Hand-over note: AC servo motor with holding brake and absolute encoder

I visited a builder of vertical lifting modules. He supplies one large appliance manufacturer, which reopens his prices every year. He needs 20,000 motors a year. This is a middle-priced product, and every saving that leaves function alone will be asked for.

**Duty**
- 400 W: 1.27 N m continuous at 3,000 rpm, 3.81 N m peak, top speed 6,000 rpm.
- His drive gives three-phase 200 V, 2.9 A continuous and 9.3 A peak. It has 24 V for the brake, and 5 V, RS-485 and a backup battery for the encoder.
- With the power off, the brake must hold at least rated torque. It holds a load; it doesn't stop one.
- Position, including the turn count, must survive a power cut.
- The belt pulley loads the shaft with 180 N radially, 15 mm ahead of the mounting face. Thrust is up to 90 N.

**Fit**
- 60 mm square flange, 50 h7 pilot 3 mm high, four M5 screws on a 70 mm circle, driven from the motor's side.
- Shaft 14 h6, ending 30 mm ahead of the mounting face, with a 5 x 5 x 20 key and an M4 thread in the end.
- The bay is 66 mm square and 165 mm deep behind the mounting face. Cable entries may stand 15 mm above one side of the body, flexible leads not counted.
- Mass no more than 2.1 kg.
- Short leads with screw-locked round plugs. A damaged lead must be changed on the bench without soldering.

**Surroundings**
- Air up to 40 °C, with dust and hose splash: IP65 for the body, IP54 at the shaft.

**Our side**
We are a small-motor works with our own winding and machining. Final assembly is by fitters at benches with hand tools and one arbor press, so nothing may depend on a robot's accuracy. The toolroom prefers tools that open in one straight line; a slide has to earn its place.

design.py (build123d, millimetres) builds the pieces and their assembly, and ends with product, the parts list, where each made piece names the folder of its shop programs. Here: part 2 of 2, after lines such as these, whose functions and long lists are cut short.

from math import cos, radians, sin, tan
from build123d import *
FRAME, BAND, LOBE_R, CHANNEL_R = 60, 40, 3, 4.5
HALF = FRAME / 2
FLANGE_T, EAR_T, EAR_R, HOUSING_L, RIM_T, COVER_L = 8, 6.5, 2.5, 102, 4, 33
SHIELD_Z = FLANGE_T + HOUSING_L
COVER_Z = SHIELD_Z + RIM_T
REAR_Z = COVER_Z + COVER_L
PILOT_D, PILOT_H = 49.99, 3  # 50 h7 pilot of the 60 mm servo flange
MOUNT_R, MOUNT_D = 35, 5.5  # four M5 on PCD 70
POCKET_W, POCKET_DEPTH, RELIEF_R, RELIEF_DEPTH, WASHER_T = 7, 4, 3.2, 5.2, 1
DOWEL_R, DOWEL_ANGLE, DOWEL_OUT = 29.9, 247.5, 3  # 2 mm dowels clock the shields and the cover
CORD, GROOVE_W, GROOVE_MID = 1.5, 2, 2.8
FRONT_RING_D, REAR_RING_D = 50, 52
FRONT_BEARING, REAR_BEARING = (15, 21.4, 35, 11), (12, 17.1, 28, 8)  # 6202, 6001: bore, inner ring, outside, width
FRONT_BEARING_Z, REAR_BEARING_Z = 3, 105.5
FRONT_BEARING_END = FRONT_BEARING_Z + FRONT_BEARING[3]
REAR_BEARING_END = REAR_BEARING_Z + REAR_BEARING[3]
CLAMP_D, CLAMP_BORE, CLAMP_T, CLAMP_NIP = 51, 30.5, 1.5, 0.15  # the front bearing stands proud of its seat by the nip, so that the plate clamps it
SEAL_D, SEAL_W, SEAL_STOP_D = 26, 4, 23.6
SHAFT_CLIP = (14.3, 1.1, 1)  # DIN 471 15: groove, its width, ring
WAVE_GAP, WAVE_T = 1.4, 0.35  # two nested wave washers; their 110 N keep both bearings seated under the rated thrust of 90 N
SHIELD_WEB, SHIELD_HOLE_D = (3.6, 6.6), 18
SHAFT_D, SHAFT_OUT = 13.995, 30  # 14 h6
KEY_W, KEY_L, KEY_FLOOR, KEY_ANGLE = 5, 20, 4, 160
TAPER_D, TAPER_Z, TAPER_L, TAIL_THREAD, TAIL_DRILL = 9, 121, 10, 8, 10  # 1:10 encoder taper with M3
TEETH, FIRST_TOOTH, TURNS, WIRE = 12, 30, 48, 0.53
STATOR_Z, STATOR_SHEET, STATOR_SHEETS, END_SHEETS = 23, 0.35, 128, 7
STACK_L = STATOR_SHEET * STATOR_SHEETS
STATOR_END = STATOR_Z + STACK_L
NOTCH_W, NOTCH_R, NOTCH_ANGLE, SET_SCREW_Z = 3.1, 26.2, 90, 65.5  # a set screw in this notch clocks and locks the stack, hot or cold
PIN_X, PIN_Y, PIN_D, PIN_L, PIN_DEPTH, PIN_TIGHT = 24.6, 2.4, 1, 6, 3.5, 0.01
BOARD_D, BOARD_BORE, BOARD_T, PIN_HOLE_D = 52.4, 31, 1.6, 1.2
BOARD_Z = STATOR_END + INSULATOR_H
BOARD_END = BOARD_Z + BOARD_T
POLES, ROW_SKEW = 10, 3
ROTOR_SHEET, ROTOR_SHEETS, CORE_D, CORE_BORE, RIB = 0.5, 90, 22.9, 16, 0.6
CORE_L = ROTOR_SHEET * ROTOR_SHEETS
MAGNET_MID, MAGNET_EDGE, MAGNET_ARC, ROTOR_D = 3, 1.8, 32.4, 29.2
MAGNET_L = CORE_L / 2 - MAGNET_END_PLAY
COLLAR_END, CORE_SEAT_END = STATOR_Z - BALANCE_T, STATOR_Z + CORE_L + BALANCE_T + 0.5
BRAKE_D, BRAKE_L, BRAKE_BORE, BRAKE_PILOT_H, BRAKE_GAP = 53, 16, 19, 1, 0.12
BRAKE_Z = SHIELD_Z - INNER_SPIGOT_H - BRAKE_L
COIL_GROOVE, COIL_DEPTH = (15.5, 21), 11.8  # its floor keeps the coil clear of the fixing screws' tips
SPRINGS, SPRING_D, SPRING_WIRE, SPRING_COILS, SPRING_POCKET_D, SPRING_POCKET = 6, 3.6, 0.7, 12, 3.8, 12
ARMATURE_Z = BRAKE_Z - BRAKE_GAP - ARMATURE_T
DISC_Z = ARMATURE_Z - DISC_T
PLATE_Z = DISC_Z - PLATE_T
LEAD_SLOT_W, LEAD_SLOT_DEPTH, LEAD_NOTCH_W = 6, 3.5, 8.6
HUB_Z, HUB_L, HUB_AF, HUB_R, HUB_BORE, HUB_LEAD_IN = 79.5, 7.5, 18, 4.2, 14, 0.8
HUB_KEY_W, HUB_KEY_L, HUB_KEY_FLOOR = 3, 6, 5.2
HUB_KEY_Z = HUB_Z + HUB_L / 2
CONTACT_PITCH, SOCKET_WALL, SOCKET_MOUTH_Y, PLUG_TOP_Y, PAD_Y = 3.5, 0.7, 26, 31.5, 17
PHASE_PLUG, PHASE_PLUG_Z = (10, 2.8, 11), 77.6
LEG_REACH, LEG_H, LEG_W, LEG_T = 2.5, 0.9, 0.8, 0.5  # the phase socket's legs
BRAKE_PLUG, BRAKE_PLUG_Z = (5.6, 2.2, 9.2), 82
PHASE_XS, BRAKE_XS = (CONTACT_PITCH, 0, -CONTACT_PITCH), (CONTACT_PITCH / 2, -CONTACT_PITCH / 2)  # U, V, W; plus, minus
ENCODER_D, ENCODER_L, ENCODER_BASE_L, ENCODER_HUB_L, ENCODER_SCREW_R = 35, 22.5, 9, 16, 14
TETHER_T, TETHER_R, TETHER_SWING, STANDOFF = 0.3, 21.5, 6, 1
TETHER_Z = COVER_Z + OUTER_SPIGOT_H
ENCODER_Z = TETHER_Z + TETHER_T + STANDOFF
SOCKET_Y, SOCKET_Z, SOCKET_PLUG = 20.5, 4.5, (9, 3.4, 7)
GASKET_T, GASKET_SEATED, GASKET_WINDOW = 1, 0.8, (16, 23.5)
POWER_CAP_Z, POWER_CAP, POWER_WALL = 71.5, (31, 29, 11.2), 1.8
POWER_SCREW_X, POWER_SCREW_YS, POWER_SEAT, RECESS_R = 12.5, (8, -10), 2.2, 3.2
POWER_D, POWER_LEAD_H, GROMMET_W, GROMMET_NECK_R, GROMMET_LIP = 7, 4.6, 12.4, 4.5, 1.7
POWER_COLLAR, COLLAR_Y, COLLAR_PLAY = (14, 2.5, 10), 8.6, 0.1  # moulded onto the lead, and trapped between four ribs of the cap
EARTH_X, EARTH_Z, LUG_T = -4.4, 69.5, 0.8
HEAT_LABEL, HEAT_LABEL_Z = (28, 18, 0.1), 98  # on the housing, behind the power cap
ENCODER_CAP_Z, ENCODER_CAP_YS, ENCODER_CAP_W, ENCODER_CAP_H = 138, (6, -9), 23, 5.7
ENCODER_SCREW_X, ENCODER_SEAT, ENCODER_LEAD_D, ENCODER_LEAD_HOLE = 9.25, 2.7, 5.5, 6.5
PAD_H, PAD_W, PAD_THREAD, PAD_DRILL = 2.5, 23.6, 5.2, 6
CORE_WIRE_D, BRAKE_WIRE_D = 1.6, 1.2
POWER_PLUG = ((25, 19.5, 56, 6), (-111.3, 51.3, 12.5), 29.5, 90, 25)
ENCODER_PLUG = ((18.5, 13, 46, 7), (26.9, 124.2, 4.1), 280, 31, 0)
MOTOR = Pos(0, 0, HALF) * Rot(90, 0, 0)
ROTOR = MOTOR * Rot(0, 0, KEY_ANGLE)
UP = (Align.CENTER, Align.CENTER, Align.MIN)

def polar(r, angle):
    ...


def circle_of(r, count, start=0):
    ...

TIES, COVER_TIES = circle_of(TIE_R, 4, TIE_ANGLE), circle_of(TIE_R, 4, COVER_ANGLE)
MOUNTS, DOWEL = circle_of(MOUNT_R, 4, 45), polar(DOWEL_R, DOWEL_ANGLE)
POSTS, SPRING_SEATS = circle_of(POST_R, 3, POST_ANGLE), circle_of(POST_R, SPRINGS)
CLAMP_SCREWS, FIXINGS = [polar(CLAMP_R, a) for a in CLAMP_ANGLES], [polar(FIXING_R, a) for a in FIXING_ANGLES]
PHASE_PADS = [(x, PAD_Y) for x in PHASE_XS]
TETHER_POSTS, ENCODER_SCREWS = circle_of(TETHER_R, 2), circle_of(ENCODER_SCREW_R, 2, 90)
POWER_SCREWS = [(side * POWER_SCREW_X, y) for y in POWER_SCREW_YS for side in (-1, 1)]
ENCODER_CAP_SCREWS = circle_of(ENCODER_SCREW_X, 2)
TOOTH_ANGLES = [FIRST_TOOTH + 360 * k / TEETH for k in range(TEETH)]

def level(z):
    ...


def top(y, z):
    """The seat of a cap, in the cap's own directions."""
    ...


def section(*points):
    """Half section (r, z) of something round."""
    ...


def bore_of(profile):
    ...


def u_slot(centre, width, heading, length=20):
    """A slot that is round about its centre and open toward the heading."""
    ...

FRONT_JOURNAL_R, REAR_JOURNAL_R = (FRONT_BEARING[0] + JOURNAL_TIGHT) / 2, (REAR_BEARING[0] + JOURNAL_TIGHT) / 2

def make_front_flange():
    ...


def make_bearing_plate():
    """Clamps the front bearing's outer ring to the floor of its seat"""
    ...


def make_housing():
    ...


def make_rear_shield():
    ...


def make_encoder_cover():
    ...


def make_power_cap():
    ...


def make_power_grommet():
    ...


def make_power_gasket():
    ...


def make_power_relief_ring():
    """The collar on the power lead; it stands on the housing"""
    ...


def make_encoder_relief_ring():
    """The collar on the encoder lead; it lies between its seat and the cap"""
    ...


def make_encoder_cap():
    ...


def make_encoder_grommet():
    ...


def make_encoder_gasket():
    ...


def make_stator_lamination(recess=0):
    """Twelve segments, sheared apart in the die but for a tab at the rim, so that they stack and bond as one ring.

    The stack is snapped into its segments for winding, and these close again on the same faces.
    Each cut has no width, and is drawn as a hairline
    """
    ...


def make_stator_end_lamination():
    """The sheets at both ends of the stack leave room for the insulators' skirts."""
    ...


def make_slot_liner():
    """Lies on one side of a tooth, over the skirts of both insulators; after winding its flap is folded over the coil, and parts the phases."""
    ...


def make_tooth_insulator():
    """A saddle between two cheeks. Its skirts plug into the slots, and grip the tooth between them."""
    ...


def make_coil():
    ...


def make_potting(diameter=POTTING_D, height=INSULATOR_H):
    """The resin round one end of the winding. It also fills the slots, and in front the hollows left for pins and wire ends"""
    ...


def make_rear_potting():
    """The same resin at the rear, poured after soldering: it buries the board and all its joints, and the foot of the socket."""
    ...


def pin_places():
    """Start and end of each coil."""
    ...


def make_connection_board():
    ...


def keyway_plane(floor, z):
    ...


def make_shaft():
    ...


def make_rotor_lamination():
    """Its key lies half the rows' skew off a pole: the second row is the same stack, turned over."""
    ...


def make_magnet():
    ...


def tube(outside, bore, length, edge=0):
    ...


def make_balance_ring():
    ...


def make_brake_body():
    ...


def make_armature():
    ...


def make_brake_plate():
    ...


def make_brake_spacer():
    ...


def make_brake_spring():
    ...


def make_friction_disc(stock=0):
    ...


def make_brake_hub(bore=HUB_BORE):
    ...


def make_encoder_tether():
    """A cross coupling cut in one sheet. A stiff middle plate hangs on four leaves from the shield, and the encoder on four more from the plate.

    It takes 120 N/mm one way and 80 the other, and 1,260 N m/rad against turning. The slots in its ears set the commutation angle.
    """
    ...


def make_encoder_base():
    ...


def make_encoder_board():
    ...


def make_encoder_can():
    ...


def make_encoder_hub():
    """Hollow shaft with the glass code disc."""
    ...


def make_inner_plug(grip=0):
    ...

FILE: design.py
# ---- Bought parts
def make_lead_plug(size, grip=0):
    """An inner plug of the power lead, standing on its nose; a bevel along one edge keys it."""
    w, t, l = size
    with BuildPart() as part:
        Box(w + grip, t, l, align=UP)
        chamfer(part.edges().filter_by(Axis.Z).group_by(Axis.X)[-1].sort_by(Axis.Y)[-1], 0.8)
    return part.part


def plug_seat(size, z):
    """Where such a plug's nose stands."""
    return Location(top(PLUG_TOP_Y - size[2], z))


def socket_shell(size, z, floor_y):
    """The walls round such a plug, from floor_y up to a mouth with a lead-in."""
    w, t, _ = size
    plug = make_lead_plug(size, -0.04)
    with BuildPart() as part:
        with BuildSketch(top(floor_y, z)):
            Rectangle(w + 2 * SOCKET_WALL, t + 2 * SOCKET_WALL)
        extrude(amount=SOCKET_MOUTH_Y - floor_y)
        add(plug_seat(size, z) * plug, mode=Mode.SUBTRACT)
        with BuildSketch(top(SOCKET_MOUTH_Y, z)):
            Rectangle(w + 0.8, t + 0.8)
        extrude(amount=-0.5, taper=45, mode=Mode.SUBTRACT)
    return part.part


def make_phase_socket():
    """Stands on the board with its mouth toward the window. Its three legs come out behind it, where they are soldered from above and buried in the resin."""
    back = PAD_Y + LEG_REACH
    with BuildPart() as part:
        add(socket_shell(PHASE_PLUG, PHASE_PLUG_Z - BOARD_END, back))
        with Locations((0, back)):
            Box(PHASE_PLUG[0], 2.6, 1.5, align=(Align.CENTER, Align.MIN, Align.MIN))
        with Locations(*[(*xy, LEG_H) for xy in PHASE_PADS]):
            Box(LEG_W, LEG_REACH, LEG_T, align=(Align.CENTER, Align.MIN, Align.MAX))
            Cylinder(PIN_HOLE_D / 2 - 0.05, LEG_H + BOARD_T, align=(Align.CENTER, Align.CENTER, Align.MAX))
    return part.part


def make_brake_socket():
    """The coil's two leads run in this arm, through the notches of armature and plate, to a socket under the window."""
    floor = PLUG_TOP_Y - BRAKE_PLUG[2] - SOCKET_WALL
    root = BRAKE_PLUG_Z + BRAKE_PLUG[1] / 2 + SOCKET_WALL - BRAKE_Z
    with BuildPart() as part:
        add(socket_shell(BRAKE_PLUG, BRAKE_PLUG_Z - BRAKE_Z, floor))
        with BuildSketch(Plane.YZ):
            Polygon((floor, root), (floor + 3.5, root), (floor + 3.5, LEAD_SLOT_DEPTH), (COIL_GROOVE[1] - 0.4, LEAD_SLOT_DEPTH),
                    (COIL_GROOVE[1] - 0.4, 0.9), (floor, 0.9), align=None)
        extrude(amount=LEAD_SLOT_W / 2 - 0.05, both=True)
        Cylinder(COIL_GROOVE[1] - 0.1, COIL_DEPTH, align=UP, mode=Mode.SUBTRACT)
    return part.part


def make_round_plug(ring_d, barrel_d, length, pins):
    """In-line plug: threaded nose, ribbed ring, barrel with spanner flats, gland nut with a bead and grip ribs."""
    r, k = ring_d / 2, length / 57
    nose, root, barrel, nut = 0.85 * r, 0.88 * r, barrel_d / 2, barrel_d / 2 + 0.4
    thread = [p for i in range(4) for p in ((nose - 0.7, 1.4 * i), (nose, 1.4 * i + 0.7))]
    rings = [p for a, b in ((5.6, 7.6), (10.8, 12.8), (15.6, 18.5)) for p in ((root, a), (r, a), (r, b), (root, b))]
    profile = [*thread, (nose - 0.7, 5.6), *rings[1:-1], (barrel, 18.5), (barrel, 39.2), (barrel - 1.2, 39.2), (barrel - 1.2, 40),
               (nut + 0.5, 40), (nut + 0.5, 41.2), (nut, 41.8), (nut, 57)]
    with BuildPart() as part:
        revolve(bore_of([(x, k * z) for x, z in profile]), Axis.Z)
        fillet(part.edges().filter_by(GeomType.CIRCLE).sort_by(Axis.Z)[-1], 4 * k)
        with BuildSketch(level(5.6 * k)):
            with PolarLocations(root, 6):
                Rectangle(2 * (r - root) - 0.3, 2.6 * k)
        extrude(amount=12.9 * k)
        with BuildSketch(level(20 * k)):
            with PolarLocations(barrel + 0.2, 2):
                Rectangle(1.6, r)
        extrude(amount=19.5 * k, mode=Mode.SUBTRACT)
        with BuildSketch(level(43 * k)):
            with PolarLocations(nut - 0.8, 6):
                SlotOverall(3.2 * k, 2.2 * k)
        extrude(amount=11 * k)
        Hole(nose - 2.2, 10 * k)
        with Locations(*[(*xy, 3) for xy in circle_of(0.34 * r, pins)]):  # contacts and key
            Cylinder(0.06 * r, 10 * k, align=UP)
        with Locations((nose - 2.4, 0, 1)):
            Box(1.6, 1.6, 10 * k, align=UP)
    return part.part


def screw_blank(d, length):
    with BuildPart() as part:
        Cylinder(d / 2, length, align=(Align.CENTER, Align.CENTER, Align.MAX))
        chamfer(part.edges().sort_by(Axis.Z)[0], 0.12 * d)
    return part.part


def make_socket_screw(d, length, head_d, head_h, key, edge=0.3):
    with BuildPart() as part:
        add(screw_blank(d, length))
        Cylinder(head_d / 2, head_h, align=UP)
        fillet(part.edges().sort_by(Axis.Z)[-1], edge)
        with BuildSketch(level(head_h)):
            RegularPolygon(key / 2, 6, major_radius=False)
        extrude(amount=-0.55 * head_h, mode=Mode.SUBTRACT)
    return part.part


def make_set_screw(d, length, key):
    with BuildPart() as part:
        add(screw_blank(d, length))
        with BuildSketch():
            RegularPolygon(key / 2, 6, major_radius=False)
        extrude(amount=-0.4 * length, mode=Mode.SUBTRACT)
    return part.part


def make_pan_screw(d, length, head_d, head_h):
    with BuildPart() as part:
        add(screw_blank(d, length))
        Cylinder(head_d / 2, head_h, align=UP)
        fillet(part.edges().sort_by(Axis.Z)[-1], 0.5 * head_h)
        with BuildSketch(level(head_h)):
            Rectangle(0.55 * head_d, 0.13 * head_d)
            Rectangle(0.13 * head_d, 0.55 * head_d)
        extrude(amount=-0.6 * head_h, mode=Mode.SUBTRACT)
    return part.part


def make_pin(d, length):
    with BuildPart() as part:
        Cylinder(d / 2, length, align=UP)
        chamfer(part.edges().filter_by(GeomType.CIRCLE), 0.15 * d)
    return part.part


def make_o_ring(bore):
    with BuildPart() as part:
        Torus((bore + CORD) / 2, CORD / 2)
    return part.part


def make_inner_race(bearing):
    bore, ring, _, width = bearing
    with BuildPart() as part:
        add(tube(ring, bore, width))
        chamfer(part.edges().filter_by(GeomType.CIRCLE).sort_by(SortBy.RADIUS)[:2], 0.45)
    return part.part


def make_outer_race(bearing):
    """Outer ring, with balls and seals as one"""
    _, ring, outside, width = bearing
    r, land = outside / 2, 0.85 * outside / 2
    with BuildPart() as part:
        revolve(section((ring / 2 + 0.05, 0.4), (land, 0.4), (land, 0), (r - 0.45, 0), (r, 0.45), (r, width - 0.45), (r - 0.45, width),
                        (land, width), (land, width - 0.4), (ring / 2 + 0.05, width - 0.4)), Axis.Z)
    return part.part


def make_retaining_ring(groove_d, thick, width):
    """DIN 471."""
    r = groove_d / 2
    eyes = [polar(r + 1.05 * width, side * 180 / (r + width)) for side in (-1, 1)]
    with BuildPart() as part:
        with BuildSketch():
            Circle(r + width)
            Circle(r, mode=Mode.SUBTRACT)
            with Locations(*eyes):
                Circle(0.72 * width)
                Circle(0.3 * width, mode=Mode.SUBTRACT)
            with Locations((r + 1, 0)):
                Rectangle(10, 1.2, mode=Mode.SUBTRACT)
        extrude(amount=thick)
    return part.part


def make_wave_washer():
    outside, bore, thick = 27.6, 22.4, WAVE_T
    r, wave = outside / 2, (WAVE_GAP + 0.3 - 2 * thick) / 2
    steps = [-1.1 + 0.275 * i for i in range(9)]
    surface = Face.make_surface_from_array_of_points([[(r * u, r * v, wave * (u ** 3 - 3 * u * v * v) - thick / 2) for u in steps] for v in steps], 0.001)
    with BuildPart() as part:
        add(Solid.extrude(surface, (0, 0, thick)))
        with BuildSketch():
            Circle(r)
            Circle(bore / 2, mode=Mode.SUBTRACT)
        extrude(amount=3, both=True, mode=Mode.INTERSECT)
    return part.part


def make_shaft_seal():
    r, lip = SEAL_D / 2 + 0.1, FRONT_JOURNAL_R - 0.2
    with BuildPart() as part:
        revolve(section((8, 0), (r, 0), (r, SEAL_W - 0.5), (r - 0.4, SEAL_W), (11.7, SEAL_W), (11.7, 1.2), (9.2, 1.2), (9.2, 3.6), (8.2, 3.6),
                        (lip, 2.8), (lip, 2.4), (8, 1.2)), Axis.Z)
    return part.part


def make_key():
    with BuildPart() as part:
        extrude(u_slot((-KEY_W / 2, 0), KEY_W, 180, KEY_L - KEY_W / 2), KEY_W)
        chamfer(part.edges().group_by(Axis.Z)[-1] + part.edges().group_by(Axis.Z)[0], 0.3)
    return part.part


def make_hub_key():
    with BuildPart() as part:
        with BuildSketch():
            SlotOverall(HUB_KEY_L, HUB_KEY_W)
        extrude(amount=HUB_KEY_W)
    return part.part


def make_earth_lug():
    with BuildPart() as part:
        extrude(u_slot((0, 0), 2.6, 90, 7.5), LUG_T)
        Cylinder(5.5 / 2, LUG_T, align=UP)
        Hole(3.2 / 2)
        with BuildSketch(Plane.XZ.offset(-3.5)):
            with Locations((0, 1.45)):
                Circle(1.4)
        extrude(amount=-4)
    return part.part


def make_heat_label():
    width, length, thick = HEAT_LABEL
    with BuildPart() as part:
        with BuildSketch():
            RectangleRounded(width, length, 2)
        extrude(amount=thick)
    return part.part


# ---- Places
def at(z, xy=(0, 0), turn=0, frame=MOTOR):
    return frame * Pos(*xy, z) * Rot(0, 0, turn)


FLIP = Rot(180, 0, 0)
POWER_BASE = Pos(0, -POWER_CAP_Z, FRAME)
ENCODER_BASE = Pos(0, -ENCODER_CAP_Z, FRAME + PAD_H)
EARTH = Pos(EARTH_X, -EARTH_Z, FRAME) * Rot(0, 0, -90)
ON_GASKET = Pos(0, 0, GASKET_SEATED)
BEND, ENCODER_JACKET_Y = 5, 25.8
JACKET_Y, JACKET_Z = HALF + GASKET_SEATED + POWER_LEAD_H, POWER_CAP_Z - COLLAR_Y + POWER_COLLAR[1] / 2 + 0.3


def magnet_places():
    """Each row lies against its own balance ring."""
    return [at(STATOR_Z + row * (CORE_L - MAGNET_L), turn=ROW_SKEW * (0.5 - row) + 360 * k / POLES, frame=ROTOR) for row in (0, 1) for k in range(POLES)]


def stator_sheet_place(k):
    return at(STATOR_Z + STATOR_SHEET * k, turn=NOTCH_ANGLE)


def plug_place(plug):
    _, nose, heading, tilt, roll = plug
    return Pos(*nose) * Rot(0, 0, heading) * Rot(0, tilt, 0) * Rot(0, 0, roll)


def spot(x, y, z):
    """A point of the motor's frame in the product's."""
    return [x, -z, y + HALF]


def core(d, finish, *points):
    """A core inside the motor, through (point, direction) in the motor's frame."""
    return {"d": d, "finish": finish, "through": [["stator", spot(*p), [w[0], -w[2], w[1]]] for p, w in points]}


def lead(d, way, points, plug):
    """A jacketed lead that starts along a way, and runs smoothly through the points into its plug."""
    axis, length = Plane(plug_place(plug)), plug[0][2]
    points = [*map(Vector, points), axis.origin + axis.z_dir * length, axis.origin + axis.z_dir * (length - 4)]
    ways = [((b - a).normalized() + (c - b).normalized()).normalized() for a, b, c in zip(points, points[1:], points[2:])]
    ways = [Vector(way), Vector(way), *ways[1:-1], -axis.z_dir, -axis.z_dir]
    return {"d": d, "finish": "black rubber", "through": [["stator", list(p), list(w)] for p, w in zip(points, ways)]}


def copies(name, count, first=1, step=1):
    return [f"{name}-{first + step * k}" for k in range(count)]


def put(names, way, travel):
    return {"put": [names] if isinstance(names, str) else names, "from": way, "travel": travel}


def chain(names, kind):
    return [[a, b, kind] for a, b in zip(names, names[1:])]


def tapped(d, pitch, start, end):
    return {"male": False, "d": d, "pitch": pitch, "from": start, "to": end}


if __name__ == "__main__":
    stator_lamination, end_lamination, rotor_lamination = make_stator_lamination(), make_stator_end_lamination(), make_rotor_lamination()
    liner, insulator, coil, magnet = make_slot_liner(), make_tooth_insulator(), make_coil(), make_magnet()
    pin, balance_ring, rear_o_ring = make_pin(PIN_D, PIN_L), make_balance_ring(), make_o_ring(REAR_RING_D)
    spacer, spring, washer, wave_washer = make_brake_spacer(), make_brake_spring(), tube(5.6, 3.1, WASHER_T), make_wave_washer()
    flange_screw, shield_screw, cover_screw, tether_screw, centre_screw = (make_socket_screw(3, l, 5.5, 3, 2.5) for l in (10, 12, 45, 5, 12))
    plate_screw, brake_screw, fixing_screw = (make_socket_screw(3, l, 5.7, 1.65, 2, 1.3) for l in (8, 12, 16))
    power_screw, cap_screw, encoder_screw = make_socket_screw(2.5, 6, 4.5, 2.5, 2), make_pan_screw(2, 8, 4, 1.6), make_pan_screw(2, 4, 4, 1.6)
    ROW, INNER_SHEETS = ROTOR_SHEETS // 2, range(END_SHEETS, STATOR_SHEETS - END_SHEETS)

    assembly = Compound(children=[
        at(FLANGE_T) * make_housing(),  # Housing-1
        MOTOR * make_front_flange(),  # Front flange-1
        at(SHIELD_Z) * make_rear_shield(),  # Rear shield-1
        at(COVER_Z) * make_encoder_cover(),  # Encoder cover-1
        *[at(POCKET_DEPTH, xy) * FLIP * flange_screw for xy in TIES],  # Flange screw
        *[place * washer for place in (*[at(COVER_Z, xy) for xy in TIES], EARTH * Pos(0, 0, LUG_T))],  # Lock washer
        *[at(COVER_Z + WASHER_T, xy) * shield_screw for xy in TIES],  # Shield screw
        *[at(REAR_Z, xy) * cover_screw for xy in COVER_TIES],  # Cover screw
        at(FLANGE_T - DOWEL_OUT, DOWEL) * make_pin(2, 2 * DOWEL_OUT),  # Front dowel-1
        at(SHIELD_Z - DOWEL_OUT, DOWEL) * make_pin(2, RIM_T + 2 * DOWEL_OUT),  # Rear dowel-1
        at(FLANGE_T + GROOVE_MID) * make_o_ring(FRONT_RING_D),  # Front O-ring-1
        *[at(z) * rear_o_ring for z in (SHIELD_Z - GROOVE_MID, COVER_Z + GROOVE_MID)],  # Rear O-ring
        at(-PILOT_H) * make_shaft_seal(),  # Shaft seal-1
        at(FRONT_BEARING_Z) * make_outer_race(FRONT_BEARING),  # Front bearing outer-1
        at(FRONT_BEARING_Z) * make_inner_race(FRONT_BEARING),  # Front bearing inner-1
        at(REAR_BEARING_Z) * make_outer_race(REAR_BEARING),  # Rear bearing outer-1
        at(REAR_BEARING_Z) * make_inner_race(REAR_BEARING),  # Rear bearing inner-1
        at(FRONT_BEARING_END) * make_bearing_plate(),  # Bearing plate-1
        *[at(FRONT_BEARING_END + CLAMP_T, xy) * plate_screw for xy in CLAMP_SCREWS],  # Bearing plate screw
        at(FRONT_BEARING_Z - SHAFT_CLIP[2]) * make_retaining_ring(SHAFT_CLIP[0], SHAFT_CLIP[2], 2.2),  # Shaft retaining ring-1
        *[at(REAR_BEARING_END + (WAVE_GAP + side * WAVE_T) / 2) * wave_washer for side in (1, -1)],  # Wave washer
        *[stator_sheet_place(k) * stator_lamination for k in INNER_SHEETS],  # Stator lamination
        *[stator_sheet_place(k) * end_lamination for k in range(STATOR_SHEETS) if k not in INNER_SHEETS],  # Stator end lamination
        MOTOR * Location(top(NOTCH_R + 4, SET_SCREW_Z)) * make_set_screw(3, 4, 1.5),  # Stator set screw-1
        *[at(z, turn=a) * way * liner for z, way in ((STATOR_Z, Rot()), (STATOR_END, FLIP)) for a in TOOTH_ANGLES],  # Slot liner
        *[at(z, turn=a) * way * insulator for z, way in ((STATOR_Z, FLIP), (STATOR_END, Rot())) for a in TOOTH_ANGLES],  # Tooth insulator
        *[at(STATOR_Z + STACK_L / 2, turn=a) * coil for a in TOOTH_ANGLES],  # Coil
        at(STATOR_Z) * FLIP * make_potting(),  # Potting-1
        at(STATOR_END) * make_rear_potting(),  # Rear potting-1
        *[at(BOARD_Z - PIN_DEPTH) * place * pin for place in pin_places()],  # Terminal pin
        at(BOARD_Z) * make_connection_board(),  # Connection board-1
        at(BOARD_END) * make_phase_socket(),  # Phase socket-1
        ROTOR * make_shaft(),  # Shaft-1
        ROTOR * Location(keyway_plane(KEY_FLOOR, KEY_L - SHAFT_OUT)) * make_key(),  # Key-1
        *[at(STATOR_Z + ROTOR_SHEET * k, frame=ROTOR) * rotor_lamination for k in range(ROW)],  # Rotor lamination
        *[at(STATOR_Z + ROTOR_SHEET * (k + 1), frame=ROTOR) * FLIP * rotor_lamination for k in range(ROW, ROTOR_SHEETS)],  # Rotor lamination
        *[place * magnet for place in magnet_places()],  # Magnet
        at(STATOR_Z) * tube(ROTOR_D, CORE_D + 2 * MAGNET_MID, CORE_L),  # Magnet wrap-1
        *[at(z) * balance_ring for z in (COLLAR_END, STATOR_Z + CORE_L)],  # Balance ring
        ROTOR * Location(keyway_plane(HUB_KEY_FLOOR, HUB_KEY_Z)) * make_hub_key(),  # Hub key-1
        at(HUB_Z, frame=ROTOR) * make_brake_hub(),  # Brake hub-1
        at(DISC_Z, frame=ROTOR) * make_friction_disc(),  # Friction disc-1
        at(BRAKE_Z) * make_brake_body(),  # Brake body-1
        at(BRAKE_Z + 0.5) * tube(2 * COIL_GROOVE[1] - 0.2, 2 * COIL_GROOVE[0] + 0.2, COIL_DEPTH - 0.5, 0.3),  # Brake coil-1
        at(BRAKE_Z) * make_brake_socket(),  # Brake socket-1
        *[at(BRAKE_Z - BRAKE_GAP, xy) * spring for xy in SPRING_SEATS],  # Brake spring
        at(ARMATURE_Z) * make_armature(),  # Armature-1
        *[at(DISC_Z, xy) * spacer for xy in POSTS],  # Brake spacer
        at(PLATE_Z) * make_brake_plate(),  # Brake plate-1
        *[at(PLATE_Z, xy) * FLIP * brake_screw for xy in POSTS],  # Brake screw
        *[at(SHIELD_Z + SHIELD_WEB[1], xy) * fixing_screw for xy in FIXINGS],  # Brake fixing screw
        at(TETHER_Z) * make_encoder_tether(),  # Encoder tether-1
        *[at(TETHER_Z, xy) * FLIP * encoder_screw for xy in ENCODER_SCREWS],  # Encoder screw
        *[at(TETHER_Z + TETHER_T, xy) * tether_screw for xy in TETHER_POSTS],  # Tether screw
        at(ENCODER_Z) * make_encoder_base(),  # Encoder base-1
        at(ENCODER_Z + ENCODER_BASE_L + 3.5) * make_encoder_board(),  # Encoder board-1
        at(ENCODER_Z + ENCODER_BASE_L) * make_encoder_can(),  # Encoder can-1
        at(TAPER_Z) * make_encoder_hub(),  # Encoder hub-1
        at(TAPER_Z + ENCODER_HUB_L) * centre_screw,  # Centre screw-1
        at(ENCODER_Z + SOCKET_Z, (0, SOCKET_Y)) * make_inner_plug(),  # Inner plug-1
        MOTOR * plug_seat(PHASE_PLUG, PHASE_PLUG_Z) * make_lead_plug(PHASE_PLUG),  # Phase plug-1
        MOTOR * plug_seat(BRAKE_PLUG, BRAKE_PLUG_Z) * make_lead_plug(BRAKE_PLUG),  # Brake plug-1
        EARTH * make_earth_lug(),  # Earth lug-1
        EARTH * Pos(0, 0, LUG_T + WASHER_T) * make_pan_screw(3, 5, 5.6, 2.4),  # Earth screw-1
        POWER_BASE * Pos(0, COLLAR_Y) * make_power_relief_ring(),  # Power relief ring-1
        POWER_BASE * make_power_gasket(),  # Power gasket-1
        POWER_BASE * ON_GASKET * make_power_grommet(),  # Power grommet-1
        POWER_BASE * ON_GASKET * make_power_cap(),  # Power cap-1
        *[POWER_BASE * ON_GASKET * Pos(*xy, POWER_SEAT) * power_screw for xy in POWER_SCREWS],  # Power cap screw
        ENCODER_BASE * make_encoder_relief_ring(),  # Encoder relief ring-1
        ENCODER_BASE * make_encoder_gasket(),  # Encoder gasket-1
        ENCODER_BASE * ON_GASKET * make_encoder_grommet(),  # Encoder grommet-1
        ENCODER_BASE * ON_GASKET * make_encoder_cap(),  # Encoder cap-1
        *[ENCODER_BASE * ON_GASKET * Pos(*xy, ENCODER_SEAT) * cap_screw for xy in ENCODER_CAP_SCREWS],  # Encoder cap screw
        plug_place(POWER_PLUG) * make_round_plug(*POWER_PLUG[0]),  # Power plug-1
        plug_place(ENCODER_PLUG) * make_round_plug(*ENCODER_PLUG[0]),  # Encoder plug-1
        Pos(0, -HEAT_LABEL_Z, FRAME) * make_heat_label(),  # Heat label-1
    ])

    FORE, AFT, ABOVE = [0, 1, 0], [0, -1, 0], [0, 0, 1]
    AXIS = spot(0, 0, 0)
    STATOR_STACK = [*copies("Stator end lamination", END_SHEETS), *copies("Stator lamination", len(INNER_SHEETS)),
                    *copies("Stator end lamination", END_SHEETS, END_SHEETS + 1)]
    ROTOR_STACK = copies("Rotor lamination", ROTOR_SHEETS)
    LINERS, COILS, MAGNETS = copies("Slot liner", 2 * TEETH), copies("Coil", TEETH), copies("Magnet", 2 * POLES)
    INSULATORS, PINS = copies("Tooth insulator", 2 * TEETH), copies("Terminal pin", 2 * TEETH)
    ENCODER = "23-bit multi-turn optical encoder, 35 mm, 9 mm taper, 5 V 0.15 A, RS-485, rated to 115 C"
    BRAKE_COIL = "potted brake coil 24 V 8 W, 1100 turns of 0.2 mm, with a keyed 2-way socket"
    OUT, IN, RISE = (0, 0, 1), (0, 0, -1), (0, 1, 0)

    def into_jacket(x, y):
        return ((x, JACKET_Y + y, JACKET_Z), IN), ((x, JACKET_Y + y, JACKET_Z - 5), IN)

    def plug_core(d, finish, x, z, bend, lane):
        """Rises from its inner plug, and turns forward into its lane in the jacket."""
        return core(d, finish, ((x, PLUG_TOP_Y, z), RISE), ((x, PLUG_TOP_Y + bend, z - bend), IN), *into_jacket(*lane))

    def earth_core():
        """The longest core: it lies in a loop in the cap's wing, so that it is the last to be pulled."""
        low, high = Vector(BEND - 0.2, HALF + 1.55, EARTH_Z), Vector(BEND - 0.2, HALF + 8.9, EARTH_Z + 6.3)
        return core(CORE_WIRE_D, "#7fb21e plastic", ((EARTH_X + 7.5, HALF + 1.45, EARTH_Z), (1, 0, 0)), (tuple(low), (1, 0, 0)),
                    (tuple((low + high) / 2 + Vector(BEND, 0, 0)), tuple((high - low).normalized())), (tuple(high), (-1, 0, 0)),
                    (tuple(high - Vector(BEND, 0, BEND)), IN), *into_jacket(0, 2.2))

    def pair(finish, x):
        """Goes once round the encoder, so that the cover can be lifted far enough to pull the plug."""
        z, angles = ENCODER_Z + SOCKET_Z + SOCKET_PLUG[2], (70, 20, -35, -90, -145, -200, -257)
        loop = [((*polar(SOCKET_Y, a), ENCODER_CAP_Z - x + 0.7 * (a - angles[-1]) / 327), (*polar(1, a - 90), 0)) for a in angles]
        return core(CORE_WIRE_D, finish, ((x, SOCKET_Y, z), OUT), *loop, ((0, ENCODER_JACKET_Y, ENCODER_CAP_Z - x), RISE))

    product = {
        "name": "AC servo motor, 60 mm frame, 400 W, with brake",
        "yearly": 20000,
        "pieces": {
            "Housing": {"folder": "housing", "material": "aluminium 6063-T6", "finish": "#17191c paint"},
            "Front flange": {"folder": "front_flange", "material": "aluminium A380", "finish": "aluminium"},
            "Rear shield": {"folder": "rear_shield", "material": "aluminium A380", "finish": "aluminium"},
            "Encoder cover": {"folder": "encoder_cover", "material": "aluminium A380", "finish": "#1c1e22 paint"},
            "Power cap": {"folder": "power_cap", "material": "PBT-GF30 V0", "finish": "#222326 plastic"},
            "Encoder cap": {"folder": "encoder_cap", "material": "PBT-GF30 V0", "finish": "#222326 plastic"},
            "Power gasket": {"folder": "power_gasket", "material": "rubber HNBR", "finish": "black rubber"},
            "Encoder gasket": {"folder": "encoder_gasket", "material": "rubber HNBR", "finish": "black rubber"},
            "Power grommet": {"folder": "power_grommet", "material": "rubber HNBR", "finish": "black rubber"},
            "Encoder grommet": {"folder": "encoder_grommet", "material": "rubber HNBR", "finish": "black rubber"},
            "Bearing plate": {"folder": "bearing_plate", "material": "steel DC01", "finish": "zinc steel"},
            "Shaft": {"folder": "shaft", "material": "steel C45", "finish": "steel"},
            "Stator lamination": {"folder": "stator_lamination", "material": "electrical steel M270-35A", "finish": "steel"},
            "Stator end lamination": {"folder": "stator_end_lamination", "material": "electrical steel M270-35A", "finish": "steel"},
            "Rotor lamination": {"folder": "rotor_lamination", "material": "electrical steel M400-50A", "finish": "steel"},
            "Tooth insulator": {"folder": "tooth_insulator", "material": "PBT-GF30 V0", "finish": "white plastic"},
            "Connection board": {"folder": "connection_board", "material": "FR4", "finish": "green plastic"},
            "Balance ring": {"folder": "balance_ring", "material": "brass C260", "finish": "brass"},
            "Brake body": {"folder": "brake_body", "material": "mild steel S235", "finish": "zinc steel"},
            "Armature": {"folder": "armature", "material": "steel DC01", "finish": "steel"},
            "Brake plate": {"folder": "brake_plate", "material": "steel DC01", "finish": "steel"},
            "Brake spacer": {"folder": "brake_spacer", "material": "free-cutting steel 11SMnPb30", "finish": "steel"},
            "Brake spring": {"folder": "brake_spring", "material": "spring steel", "finish": "steel"},
            "Friction disc": {"folder": "friction_disc", "material": "bakelite", "finish": "#5a4632 plastic"},
            "Brake hub": {"folder": "brake_hub", "material": "sintered steel", "finish": "steel"},
            "Encoder tether": {"folder": "encoder_tether", "material": "stainless spring steel 301", "finish": "stainless steel"},
            "Coil": {"bought": f"enamelled copper winding wire {WIRE} mm, class H, {TURNS} turns", "material": "copper", "finish": "copper", "grams": 10.4},
            "Slot liner": {"bought": "aramid paper slot liner 0.18 mm", "material": "card", "finish": "#e8dcb8 plastic", "grams": 0.13},
            "Terminal pin": {"bought": "tinned brass terminal pin 1 x 6, knurled foot", "material": "brass", "finish": "tin", "grams": 0.04},  # drawn smooth
            "Potting": {"bought": "epoxy potting resin, class F", "material": "resin", "finish": "#8a5a1e plastic", "grams": 5},
            "Rear potting": {"bought": "epoxy potting resin, class F", "material": "resin", "finish": "#8a5a1e plastic", "grams": 11},
            "Magnet": {"bought": "NdFeB arc magnet N48SH, nickel plated", "material": "neodymium", "finish": "nickel", "grams": 3.2},
            "Magnet wrap": {"bought": "glass banding tape with epoxy", "material": "glass fibre", "finish": "#d9d2a6 plastic", "grams": 1},
            "Brake coil": {"bought": BRAKE_COIL, "material": "copper", "finish": "copper", "grams": 39},
            "Brake socket": {"bought": BRAKE_COIL, "material": "PA6-GF30 V0", "finish": "white plastic", "grams": 0.4},
            "Front bearing outer": {"bought": "BEARING 6202"},
            "Front bearing inner": {"bought": "BEARING 6202"},
            "Rear bearing outer": {"bought": "BEARING 6001"},
            "Rear bearing inner": {"bought": "BEARING 6001"},
            "Shaft retaining ring": {"bought": "retaining ring DIN 471 15 x 1", "material": "spring steel", "finish": "blackened steel", "flexible": True},
            "Wave washer": {"bought": "wave spring washer 22.4 x 27.6 x 0.35, 1.95 high when free, 55 N as fitted", "material": "spring steel",
                            "finish": "steel", "flexible": True},  # drawn nearly at the fitted height
            "Shaft seal": {"bought": "radial shaft seal 15 x 26 x 4 HNBR", "material": "rubber HNBR", "finish": "black rubber"},
            "Front O-ring": {"bought": f"ORING {FRONT_RING_D}x{CORD}", "material": "rubber HNBR"},
            "Rear O-ring": {"bought": f"ORING {REAR_RING_D}x{CORD}", "material": "rubber HNBR"},
            "Key": {"bought": "parallel key DIN 6885 C 5 x 5 x 20", "material": "steel C45", "finish": "steel"},
            "Hub key": {"bought": "parallel key DIN 6885 A 3 x 3 x 6", "material": "steel C45", "finish": "steel"},
            "Front dowel": {"bought": "ISO2338 2x6"},
            "Rear dowel": {"bought": "ISO2338 2x10"},
            "Flange screw": {"bought": "ISO4762 M3x10", "finish": "blackened steel"},
            "Shield screw": {"bought": "ISO4762 M3x12", "finish": "blackened steel"},
            "Lock washer": {"bought": "spring lock washer DIN 7980 M3", "material": "spring steel", "finish": "blackened steel"},  # drawn flat and closed
            "Cover screw": {"bought": "ISO4762 M3x45", "finish": "blackened steel"},
            "Bearing plate screw": {"bought": "ISO7380 M3x8", "finish": "blackened steel"},
            "Stator set screw": {"bought": "ISO4026 M3x4", "finish": "blackened steel"},
            "Brake screw": {"bought": "ISO7380 M3x12", "finish": "blackened steel"},
            "Brake fixing screw": {"bought": "ISO7380 M3x16", "finish": "blackened steel"},
            "Tether screw": {"bought": "ISO4762 M3x5"},
            "Centre screw": {"bought": "ISO4762 M3x12"},
            "Encoder screw": {"bought": "ISO7045 M2x4"},
            "Power cap screw": {"bought": "ISO4762 M2.5x6", "finish": "blackened steel"},
            "Encoder cap screw": {"bought": "ISO7045 M2x8", "finish": "blackened steel"},
            "Earth screw": {"bought": "ISO7045 M3x5"},
            "Earth lug": {"bought": "ring terminal M3, 0.5 mm2, for protective earth", "material": "copper", "finish": "tin"},
            "Phase socket": {"bought": "keyed right-angle board socket with open legs, 3-way, 3.5 pitch, 10 A 300 V", "material": "PA6-GF30 V0", "finish": "white plastic", "grams": 0.8},
            "Phase plug": {"bought": "keyed crimp plug, 3-way, 3.5 pitch, 10 A 300 V", "material": "PA6-GF30 V0", "finish": "white plastic", "grams": 0.6},
            "Brake plug": {"bought": "keyed crimp plug, 2-way, 3.5 pitch, 3 A", "material": "PA6-GF30 V0", "finish": "white plastic", "grams": 0.2},
            "Power relief ring": {"bought": "strain relief collar, moulded onto the 7 mm lead by its maker, both rated to 125 C", "material": "PA6", "finish": "black plastic", "grams": 0.29},
            "Encoder relief ring": {"bought": "strain relief collar, moulded onto the 5.5 mm lead by its maker, both rated to 125 C", "material": "PA6", "finish": "black plastic", "grams": 0.17},
            "Encoder base": {"bought": ENCODER, "material": "aluminium", "finish": "aluminium", "grams": 30,
                             "threads": [tapped(2, 0.4, [*xy, -STANDOFF], [*xy, 5 - STANDOFF]) for xy in ENCODER_SCREWS]},
            "Encoder board": {"bought": ENCODER, "material": "FR4", "finish": "green plastic", "grams": 4},
            "Encoder can": {"bought": ENCODER, "material": "steel", "finish": "zinc steel", "grams": 12},
            "Encoder hub": {"bought": ENCODER, "material": "stainless steel", "finish": "stainless steel", "grams": 10},
            "Inner plug": {"bought": "keyed crimp plug, 6-way, 1.25 pitch, 1 A", "material": "PA6-GF30 V0", "finish": "white plastic", "grams": 0.3},
            "Power plug": {"bought": "round in-line plug IP67, 6-pin keyed, 10 A 500 V", "material": "PA6", "finish": "#17181b plastic", "grams": 22},
            "Encoder plug": {"bought": "round in-line plug IP67, 7-pin keyed, 3 A 125 V", "material": "PA6", "finish": "#17181b plastic", "grams": 12},
            "Heat label": {"bought": "self-adhesive foil label 28 x 18, hot surface, ISO 7010 W017, rated to 150 C", "material": "aluminium", "finish": "#f2c200 paint", "grams": 0.14},
        },
        "bodies": {
            "stator": ["Housing-1"],
            # The friction disc also floats along its hub when the brake lifts
            "rotor": ["Shaft-1", "Key-1", *ROTOR_STACK, *MAGNETS, "Magnet wrap-1", *copies("Balance ring", 2), "Hub key-1", "Brake hub-1", "Friction disc-1",
                      "Front bearing inner-1", "Rear bearing inner-1", "Shaft retaining ring-1", "Encoder hub-1", "Centre screw-1"],
            "armature": ["Armature-1"],
        },
        "joins": [
            # Both stacks are bonded by the varnish on their strip; the stator is shrunk into the hot housing, not pressed
            *chain(STATOR_STACK, "glue"), *chain(ROTOR_STACK, "glue"),
            *[[sheet, "Housing-1", "press"] for sheet in STATOR_STACK],
            *[[name, "Shaft-1", "press"] for name in (*ROTOR_STACK, *copies("Balance ring", 2), "Brake hub-1", "Key-1", "Hub key-1",
                                                      "Front bearing inner-1", "Rear bearing inner-1")],
            *[[COILS[k % TEETH], name, "tie"] for k, name in enumerate(INSULATORS + LINERS)],
            *[[name, ("Potting-1", "Rear potting-1")[k // TEETH], "glue"] for k, name in enumerate(INSULATORS)],
            ["Potting-1", STATOR_STACK[0], "glue"], ["Rear potting-1", STATOR_STACK[-1], "glue"],
            *[[name, INSULATORS[TEETH + k // 2], "press"] for k, name in enumerate(PINS)],
            ["Phase socket-1", "Connection board-1", "solder"],
            *[[name, other, "solder"] for k, name in enumerate(PINS) for other in (COILS[k // 2], "Connection board-1")],
            # Each magnet is bonded to the 45 sheets under it as well, between their ribs
            *[[name, other, "glue"] for k, name in enumerate(MAGNETS) for other in (f"Balance ring-{1 + k // POLES}", "Magnet wrap-1")],
            ["Brake coil-1", "Brake body-1", "glue"], ["Heat label-1", "Housing-1", "glue"],
            # Thread locker. The outer screws that have no lock washer take a weak grade too, which a key undoes
            ["Centre screw-1", "Shaft-1", "glue"],
            ["Stator set screw-1", "Housing-1", "glue"],
            *[[name, "Front flange-1", "glue"] for name in copies("Bearing plate screw", 3)],
            *[[name, "Brake body-1", "glue"] for name in copies("Brake screw", 3) + copies("Brake fixing screw", 3)],
            *[[name, "Rear shield-1", "glue"] for name in copies("Tether screw", 2)],
            *[[name, "Encoder base-1", "glue"] for name in copies("Encoder screw", 2)],
            ["Shaft seal-1", "Front flange-1", "press"],
            ["Shaft retaining ring-1", "Shaft-1", "snap"],
            ["Front dowel-1", "Housing-1", "press"], ["Rear dowel-1", "Rear shield-1", "press"],
            # Friction latches
            ["Inner plug-1", "Encoder base-1", "press"], ["Phase plug-1", "Phase socket-1", "press"], ["Brake plug-1", "Brake socket-1", "press"],
        ],
        "joints": [
            {"name": "shaft", "type": "hinge", "on": "stator", "moves": "rotor", "at": AXIS, "axis": FORE, "after": {"brake": BRAKE_GAP}},
            {"name": "brake", "type": "slide", "on": "stator", "moves": "armature", "at": spot(0, 0, ARMATURE_Z), "axis": AFT, "range": [0, BRAKE_GAP]},
        ],
        "stops": [{"joint": "brake", "at": 0, "between": ["Armature-1", "Friction disc-1"]},
                  {"joint": "brake", "at": BRAKE_GAP, "between": ["Armature-1", "Brake body-1"]}],
        "springs": [{"copy": name, "from": ["stator", spot(*xy, BRAKE_Z + SPRING_POCKET)], "to": ["armature", spot(*xy, BRAKE_Z - BRAKE_GAP)]}
                    for name, xy in zip(copies("Brake spring", SPRINGS), SPRING_SEATS)],
        "drives": [{"joint": "shaft", "by": [STATOR_STACK[STATOR_SHEETS // 4], MAGNETS[0]], "rated": 1.27, "peak": 3.81, "speed": 18000, "brake": True}],
        "tools": [{"on": "Shaft-1", "at": spot(0, 0, -SHAFT_OUT / 2), "payload_kg": 18}],  # the shaft's radial rating of 180 N
        # The drive, with its fuses, overload trip and stop circuit, stands in a cabinet; a stop removes the torque and drops the brake's supply.
        # Phases: inverter, 200 V, 2.9 A rated, 9.3 A peak -> power plug 1 to 3 -> 0.5 mm2 cores -> phase plug -> connection board -> coils in star.
        # Earth: power plug 4 -> 0.5 mm2 core -> ring lug on its own screw, on a bare spot of the housing.
        # Brake: the drive's relay with suppressor, 24 V, 0.35 A -> power plug 5 and 6 -> 0.2 mm2 cores -> brake plug -> brake coil.
        # Encoder: the drive's 5 V, 0.15 A, RS-485 and 3.6 V battery -> encoder plug 1 to 6, screen on 7 -> three pairs -> inner plug.
        # Each twisted pair is drawn as one strand
        "cables": [
            lead(POWER_D, FORE, [spot(0, JACKET_Y, JACKET_Z), spot(0, JACKET_Y, 54), (-0.7, -38, 68), (-0.4, -20, 75), (2.8, -4, 85), (10, 11, 96),
                                 (16.5, 27, 104), (23, 47, 104), (26.7, 65, 96), (24.5, 79, 82), (17, 89, 66), (2.2, 96.5, 44), (-22.5, 95, 23), (-44, 88.5, 14)], POWER_PLUG),
            lead(ENCODER_LEAD_D, ABOVE, [spot(0, ENCODER_JACKET_Y, ENCODER_CAP_Z), spot(0, 36, ENCODER_CAP_Z), (2.7, -133.2, 79), (8, -124.5, 85), (16.5, -109.5, 87.5),
                                         (23.5, -91.5, 89), (29, -64, 89), (33.3, -31, 87), (35.3, 4, 83), (35.8, 35, 78), (34.6, 64, 72), (32.6, 86, 61)], ENCODER_PLUG),
            *[plug_core(CORE_WIRE_D, f"{colour} plastic", x, PHASE_PLUG_Z, BEND, lane)
              for colour, x, lane in zip(("red", "white", "blue"), PHASE_XS, ((2, 0.9), (0, 0), (-2, 0.9)))],
            *[plug_core(BRAKE_WIRE_D, f"{colour} plastic", x, BRAKE_PLUG_Z, BEND - 0.8, (x, -1)) for colour, x in zip(("brown", "grey"), BRAKE_XS)],
            earth_core(),
            pair("red plastic", -1.7), pair("blue plastic", 0), pair("brown plastic", 1.7),
        ],
        "order": [
            # The stack is parted into its segments for insulators, liners and coils, and closed again before the board goes on
            # All the coils' pins are soldered before the socket covers two of them; its legs are soldered last, from the bore's side
            {"group": "wound stator", "steps": [
                *[put(sheet, AFT, 3) for sheet in STATOR_STACK],
                put(INSULATORS[:TEETH], FORE, 10), put(LINERS, AFT, 50), put(INSULATORS[TEETH:], AFT, 10), put(PINS, AFT, 10),
                {"put": COILS, "in_place": "wound"}, put("Connection board-1", AFT, 10), put("Phase socket-1", AFT, 10),
                {"put": ["Potting-1", "Rear potting-1"], "in_place": "poured"}]},
            # The set screw's tip runs in the stack's notch as the stator drops into the hot housing; it is tightened once that has cooled
            {"group": "housing with stator", "steps": [
                {"put": ["Housing-1"]}, put("Stator set screw-1", ABOVE, 10), put("@wound stator", AFT, 100), put("Front dowel-1", FORE, 10)]},
            *[{"group": f"core row {row + 1}", "steps": [put(sheet, AFT, 3) for sheet in ROTOR_STACK[row * ROW:(row + 1) * ROW]]} for row in (0, 1)],
            {"group": "brake", "steps": [
                {"put": ["Brake body-1"]}, put(["Brake coil-1", "Brake socket-1"], FORE, 15), put(copies("Brake spring", SPRINGS), FORE, 15),
                put(copies("Brake spacer", 3), FORE, 10), put("Armature-1", FORE, 10), put("Friction disc-1", FORE, 10), put("Brake plate-1", FORE, 10),
                put(copies("Brake screw", 3), FORE, 15)]},
            {"group": "rear end", "steps": [
                {"put": ["Rear shield-1"]}, put("Rear dowel-1", AFT, 12), put("Wave washer-1", FORE, 15), put("Wave washer-2", FORE, 15), put("Rear O-ring-1", FORE, 10)]},
            {"group": "rotor", "steps": [
                {"put": ["Shaft-1"]}, put("Balance ring-1", AFT, 115), put("@core row 1", AFT, 112), put("@core row 2", AFT, 90),
                *[put(name, list(Plane(place).x_dir), 10) for name, place in zip(MAGNETS, magnet_places())],
                put("Balance ring-2", AFT, 70), {"put": ["Magnet wrap-1"], "in_place": "wound"},
                put("Hub key-1", list(Plane(ROTOR).x_dir), 10), put("Brake hub-1", AFT, 55),
                # The brake is released on 24 V and slid onto the hub by hand force, in the open, so that its disc floats and finds the square.
                # Then the bearing is pressed to its shoulder by the inner ring, and the shield slips over it
                put("@brake", AFT, 55), put(["Rear bearing outer-1", "Rear bearing inner-1"], AFT, 30),
                put("@rear end", AFT, 30), put(copies("Brake fixing screw", 3), AFT, 30)]},
            {"group": "front end", "steps": [
                {"put": ["Front flange-1"]}, put("Front O-ring-1", AFT, 10), put(["Front bearing outer-1", "Front bearing inner-1"], AFT, 20),
                put("Bearing plate-1", AFT, 10), put(copies("Bearing plate screw", 3), AFT, 12)]},
            # The rotor stands on the press's anvil by the shaft's tail, and the housing is lowered over it on guides.
            # A tube through the seal's bore presses the inner ring home: the force runs down the shaft, past brake and rear bearing
            {"put": ["@rotor"]}, put("@housing with stator", FORE, 145),
            put("@front end", FORE, 50), put(copies("Flange screw", 4), FORE, 20), put("Shaft retaining ring-1", FORE, 40),
            # The motor is turned over, and the shield's screws draw the wave washers down to their preload
            *[{"group": f"screw with washer {k}", "steps": [{"put": [f"Shield screw-{k}"]}, put(f"Lock washer-{k}", FORE, 15)]} for k in range(1, 5)],
            *[put(f"@screw with washer {k}", AFT, 20) for k in range(1, 5)],
            {"group": "encoder", "steps": [
                {"put": ["Encoder base-1", "Encoder board-1", "Encoder can-1", "Encoder hub-1"]},
                put("Encoder tether-1", FORE, 10), put(copies("Encoder screw", 2), FORE, 10)]},
            put("@encoder", AFT, 20),
            put("Centre screw-1", AFT, 25), put(copies("Tether screw", 2), AFT, 30), put("Rear O-ring-2", AFT, 30),
            # Each lead comes finished and tested, with its plugs, collar and grommet, the encoder's also with its gasket and cap
            # The encoder's inner plug passes through the cover's way, and is plugged in before the cover closes
            {"group": "cover with lead", "steps": [
                {"put": ["Encoder cover-1"]}, put("Encoder relief ring-1", ABOVE, 10), put("Encoder gasket-1", ABOVE, 10), put("Encoder grommet-1", ABOVE, 10),
                put("Encoder cap-1", ABOVE, 12), put(copies("Encoder cap screw", 2), ABOVE, 15)]},
            put("Inner plug-1", AFT, 25), put("@cover with lead", AFT, 35), put(copies("Cover screw", 4), AFT, 50),
            put("Power gasket-1", ABOVE, 10), put("Earth lug-1", ABOVE, 10), put("Lock washer-5", ABOVE, 10), put("Earth screw-1", ABOVE, 12),
            put(["Phase plug-1", "Brake plug-1"], ABOVE, 15), put("Power grommet-1", ABOVE, 10), put("Power relief ring-1", ABOVE, 12),
            put("Power cap-1", ABOVE, 20), put(copies("Power cap screw", 4), ABOVE, 20),
            put("Shaft seal-1", FORE, 35), put("Key-1", list(Plane(ROTOR).x_dir), 10), put("Heat label-1", ABOVE, 10),
            put(["Power plug-1", "Encoder plug-1"], ABOVE, 20),
        ],
        "show": [{"move": {"brake": BRAKE_GAP}, "seconds": 0.3}, {"move": {"shaft": 90}, "seconds": 0.8}, {"move": {"shaft": -90}, "seconds": 1},
                 {"move": {"shaft": 1080}, "seconds": 3.5}, {"move": {"brake": 0}, "seconds": 0.4}],
        "spec": {
            "grams": 1750,
            "volts": 200, "watts": 400,
            "ip": 65,  # IP54 at the shaft seal
            "mates": [["Front flange-1", f"PCD {2 * MOUNT_R}"]],
            "loads": [{"on": "Shaft-1", "newtons": 180, "way": [0, 0, -1], "at": spot(0, 0, -SHAFT_OUT / 2)},
                      {"on": "Shaft-1", "newtons": 90, "way": AFT, "at": spot(0, 0, -SHAFT_OUT)}, {"joint": "shaft", "newton_metres": 3.81}],
        },
    }
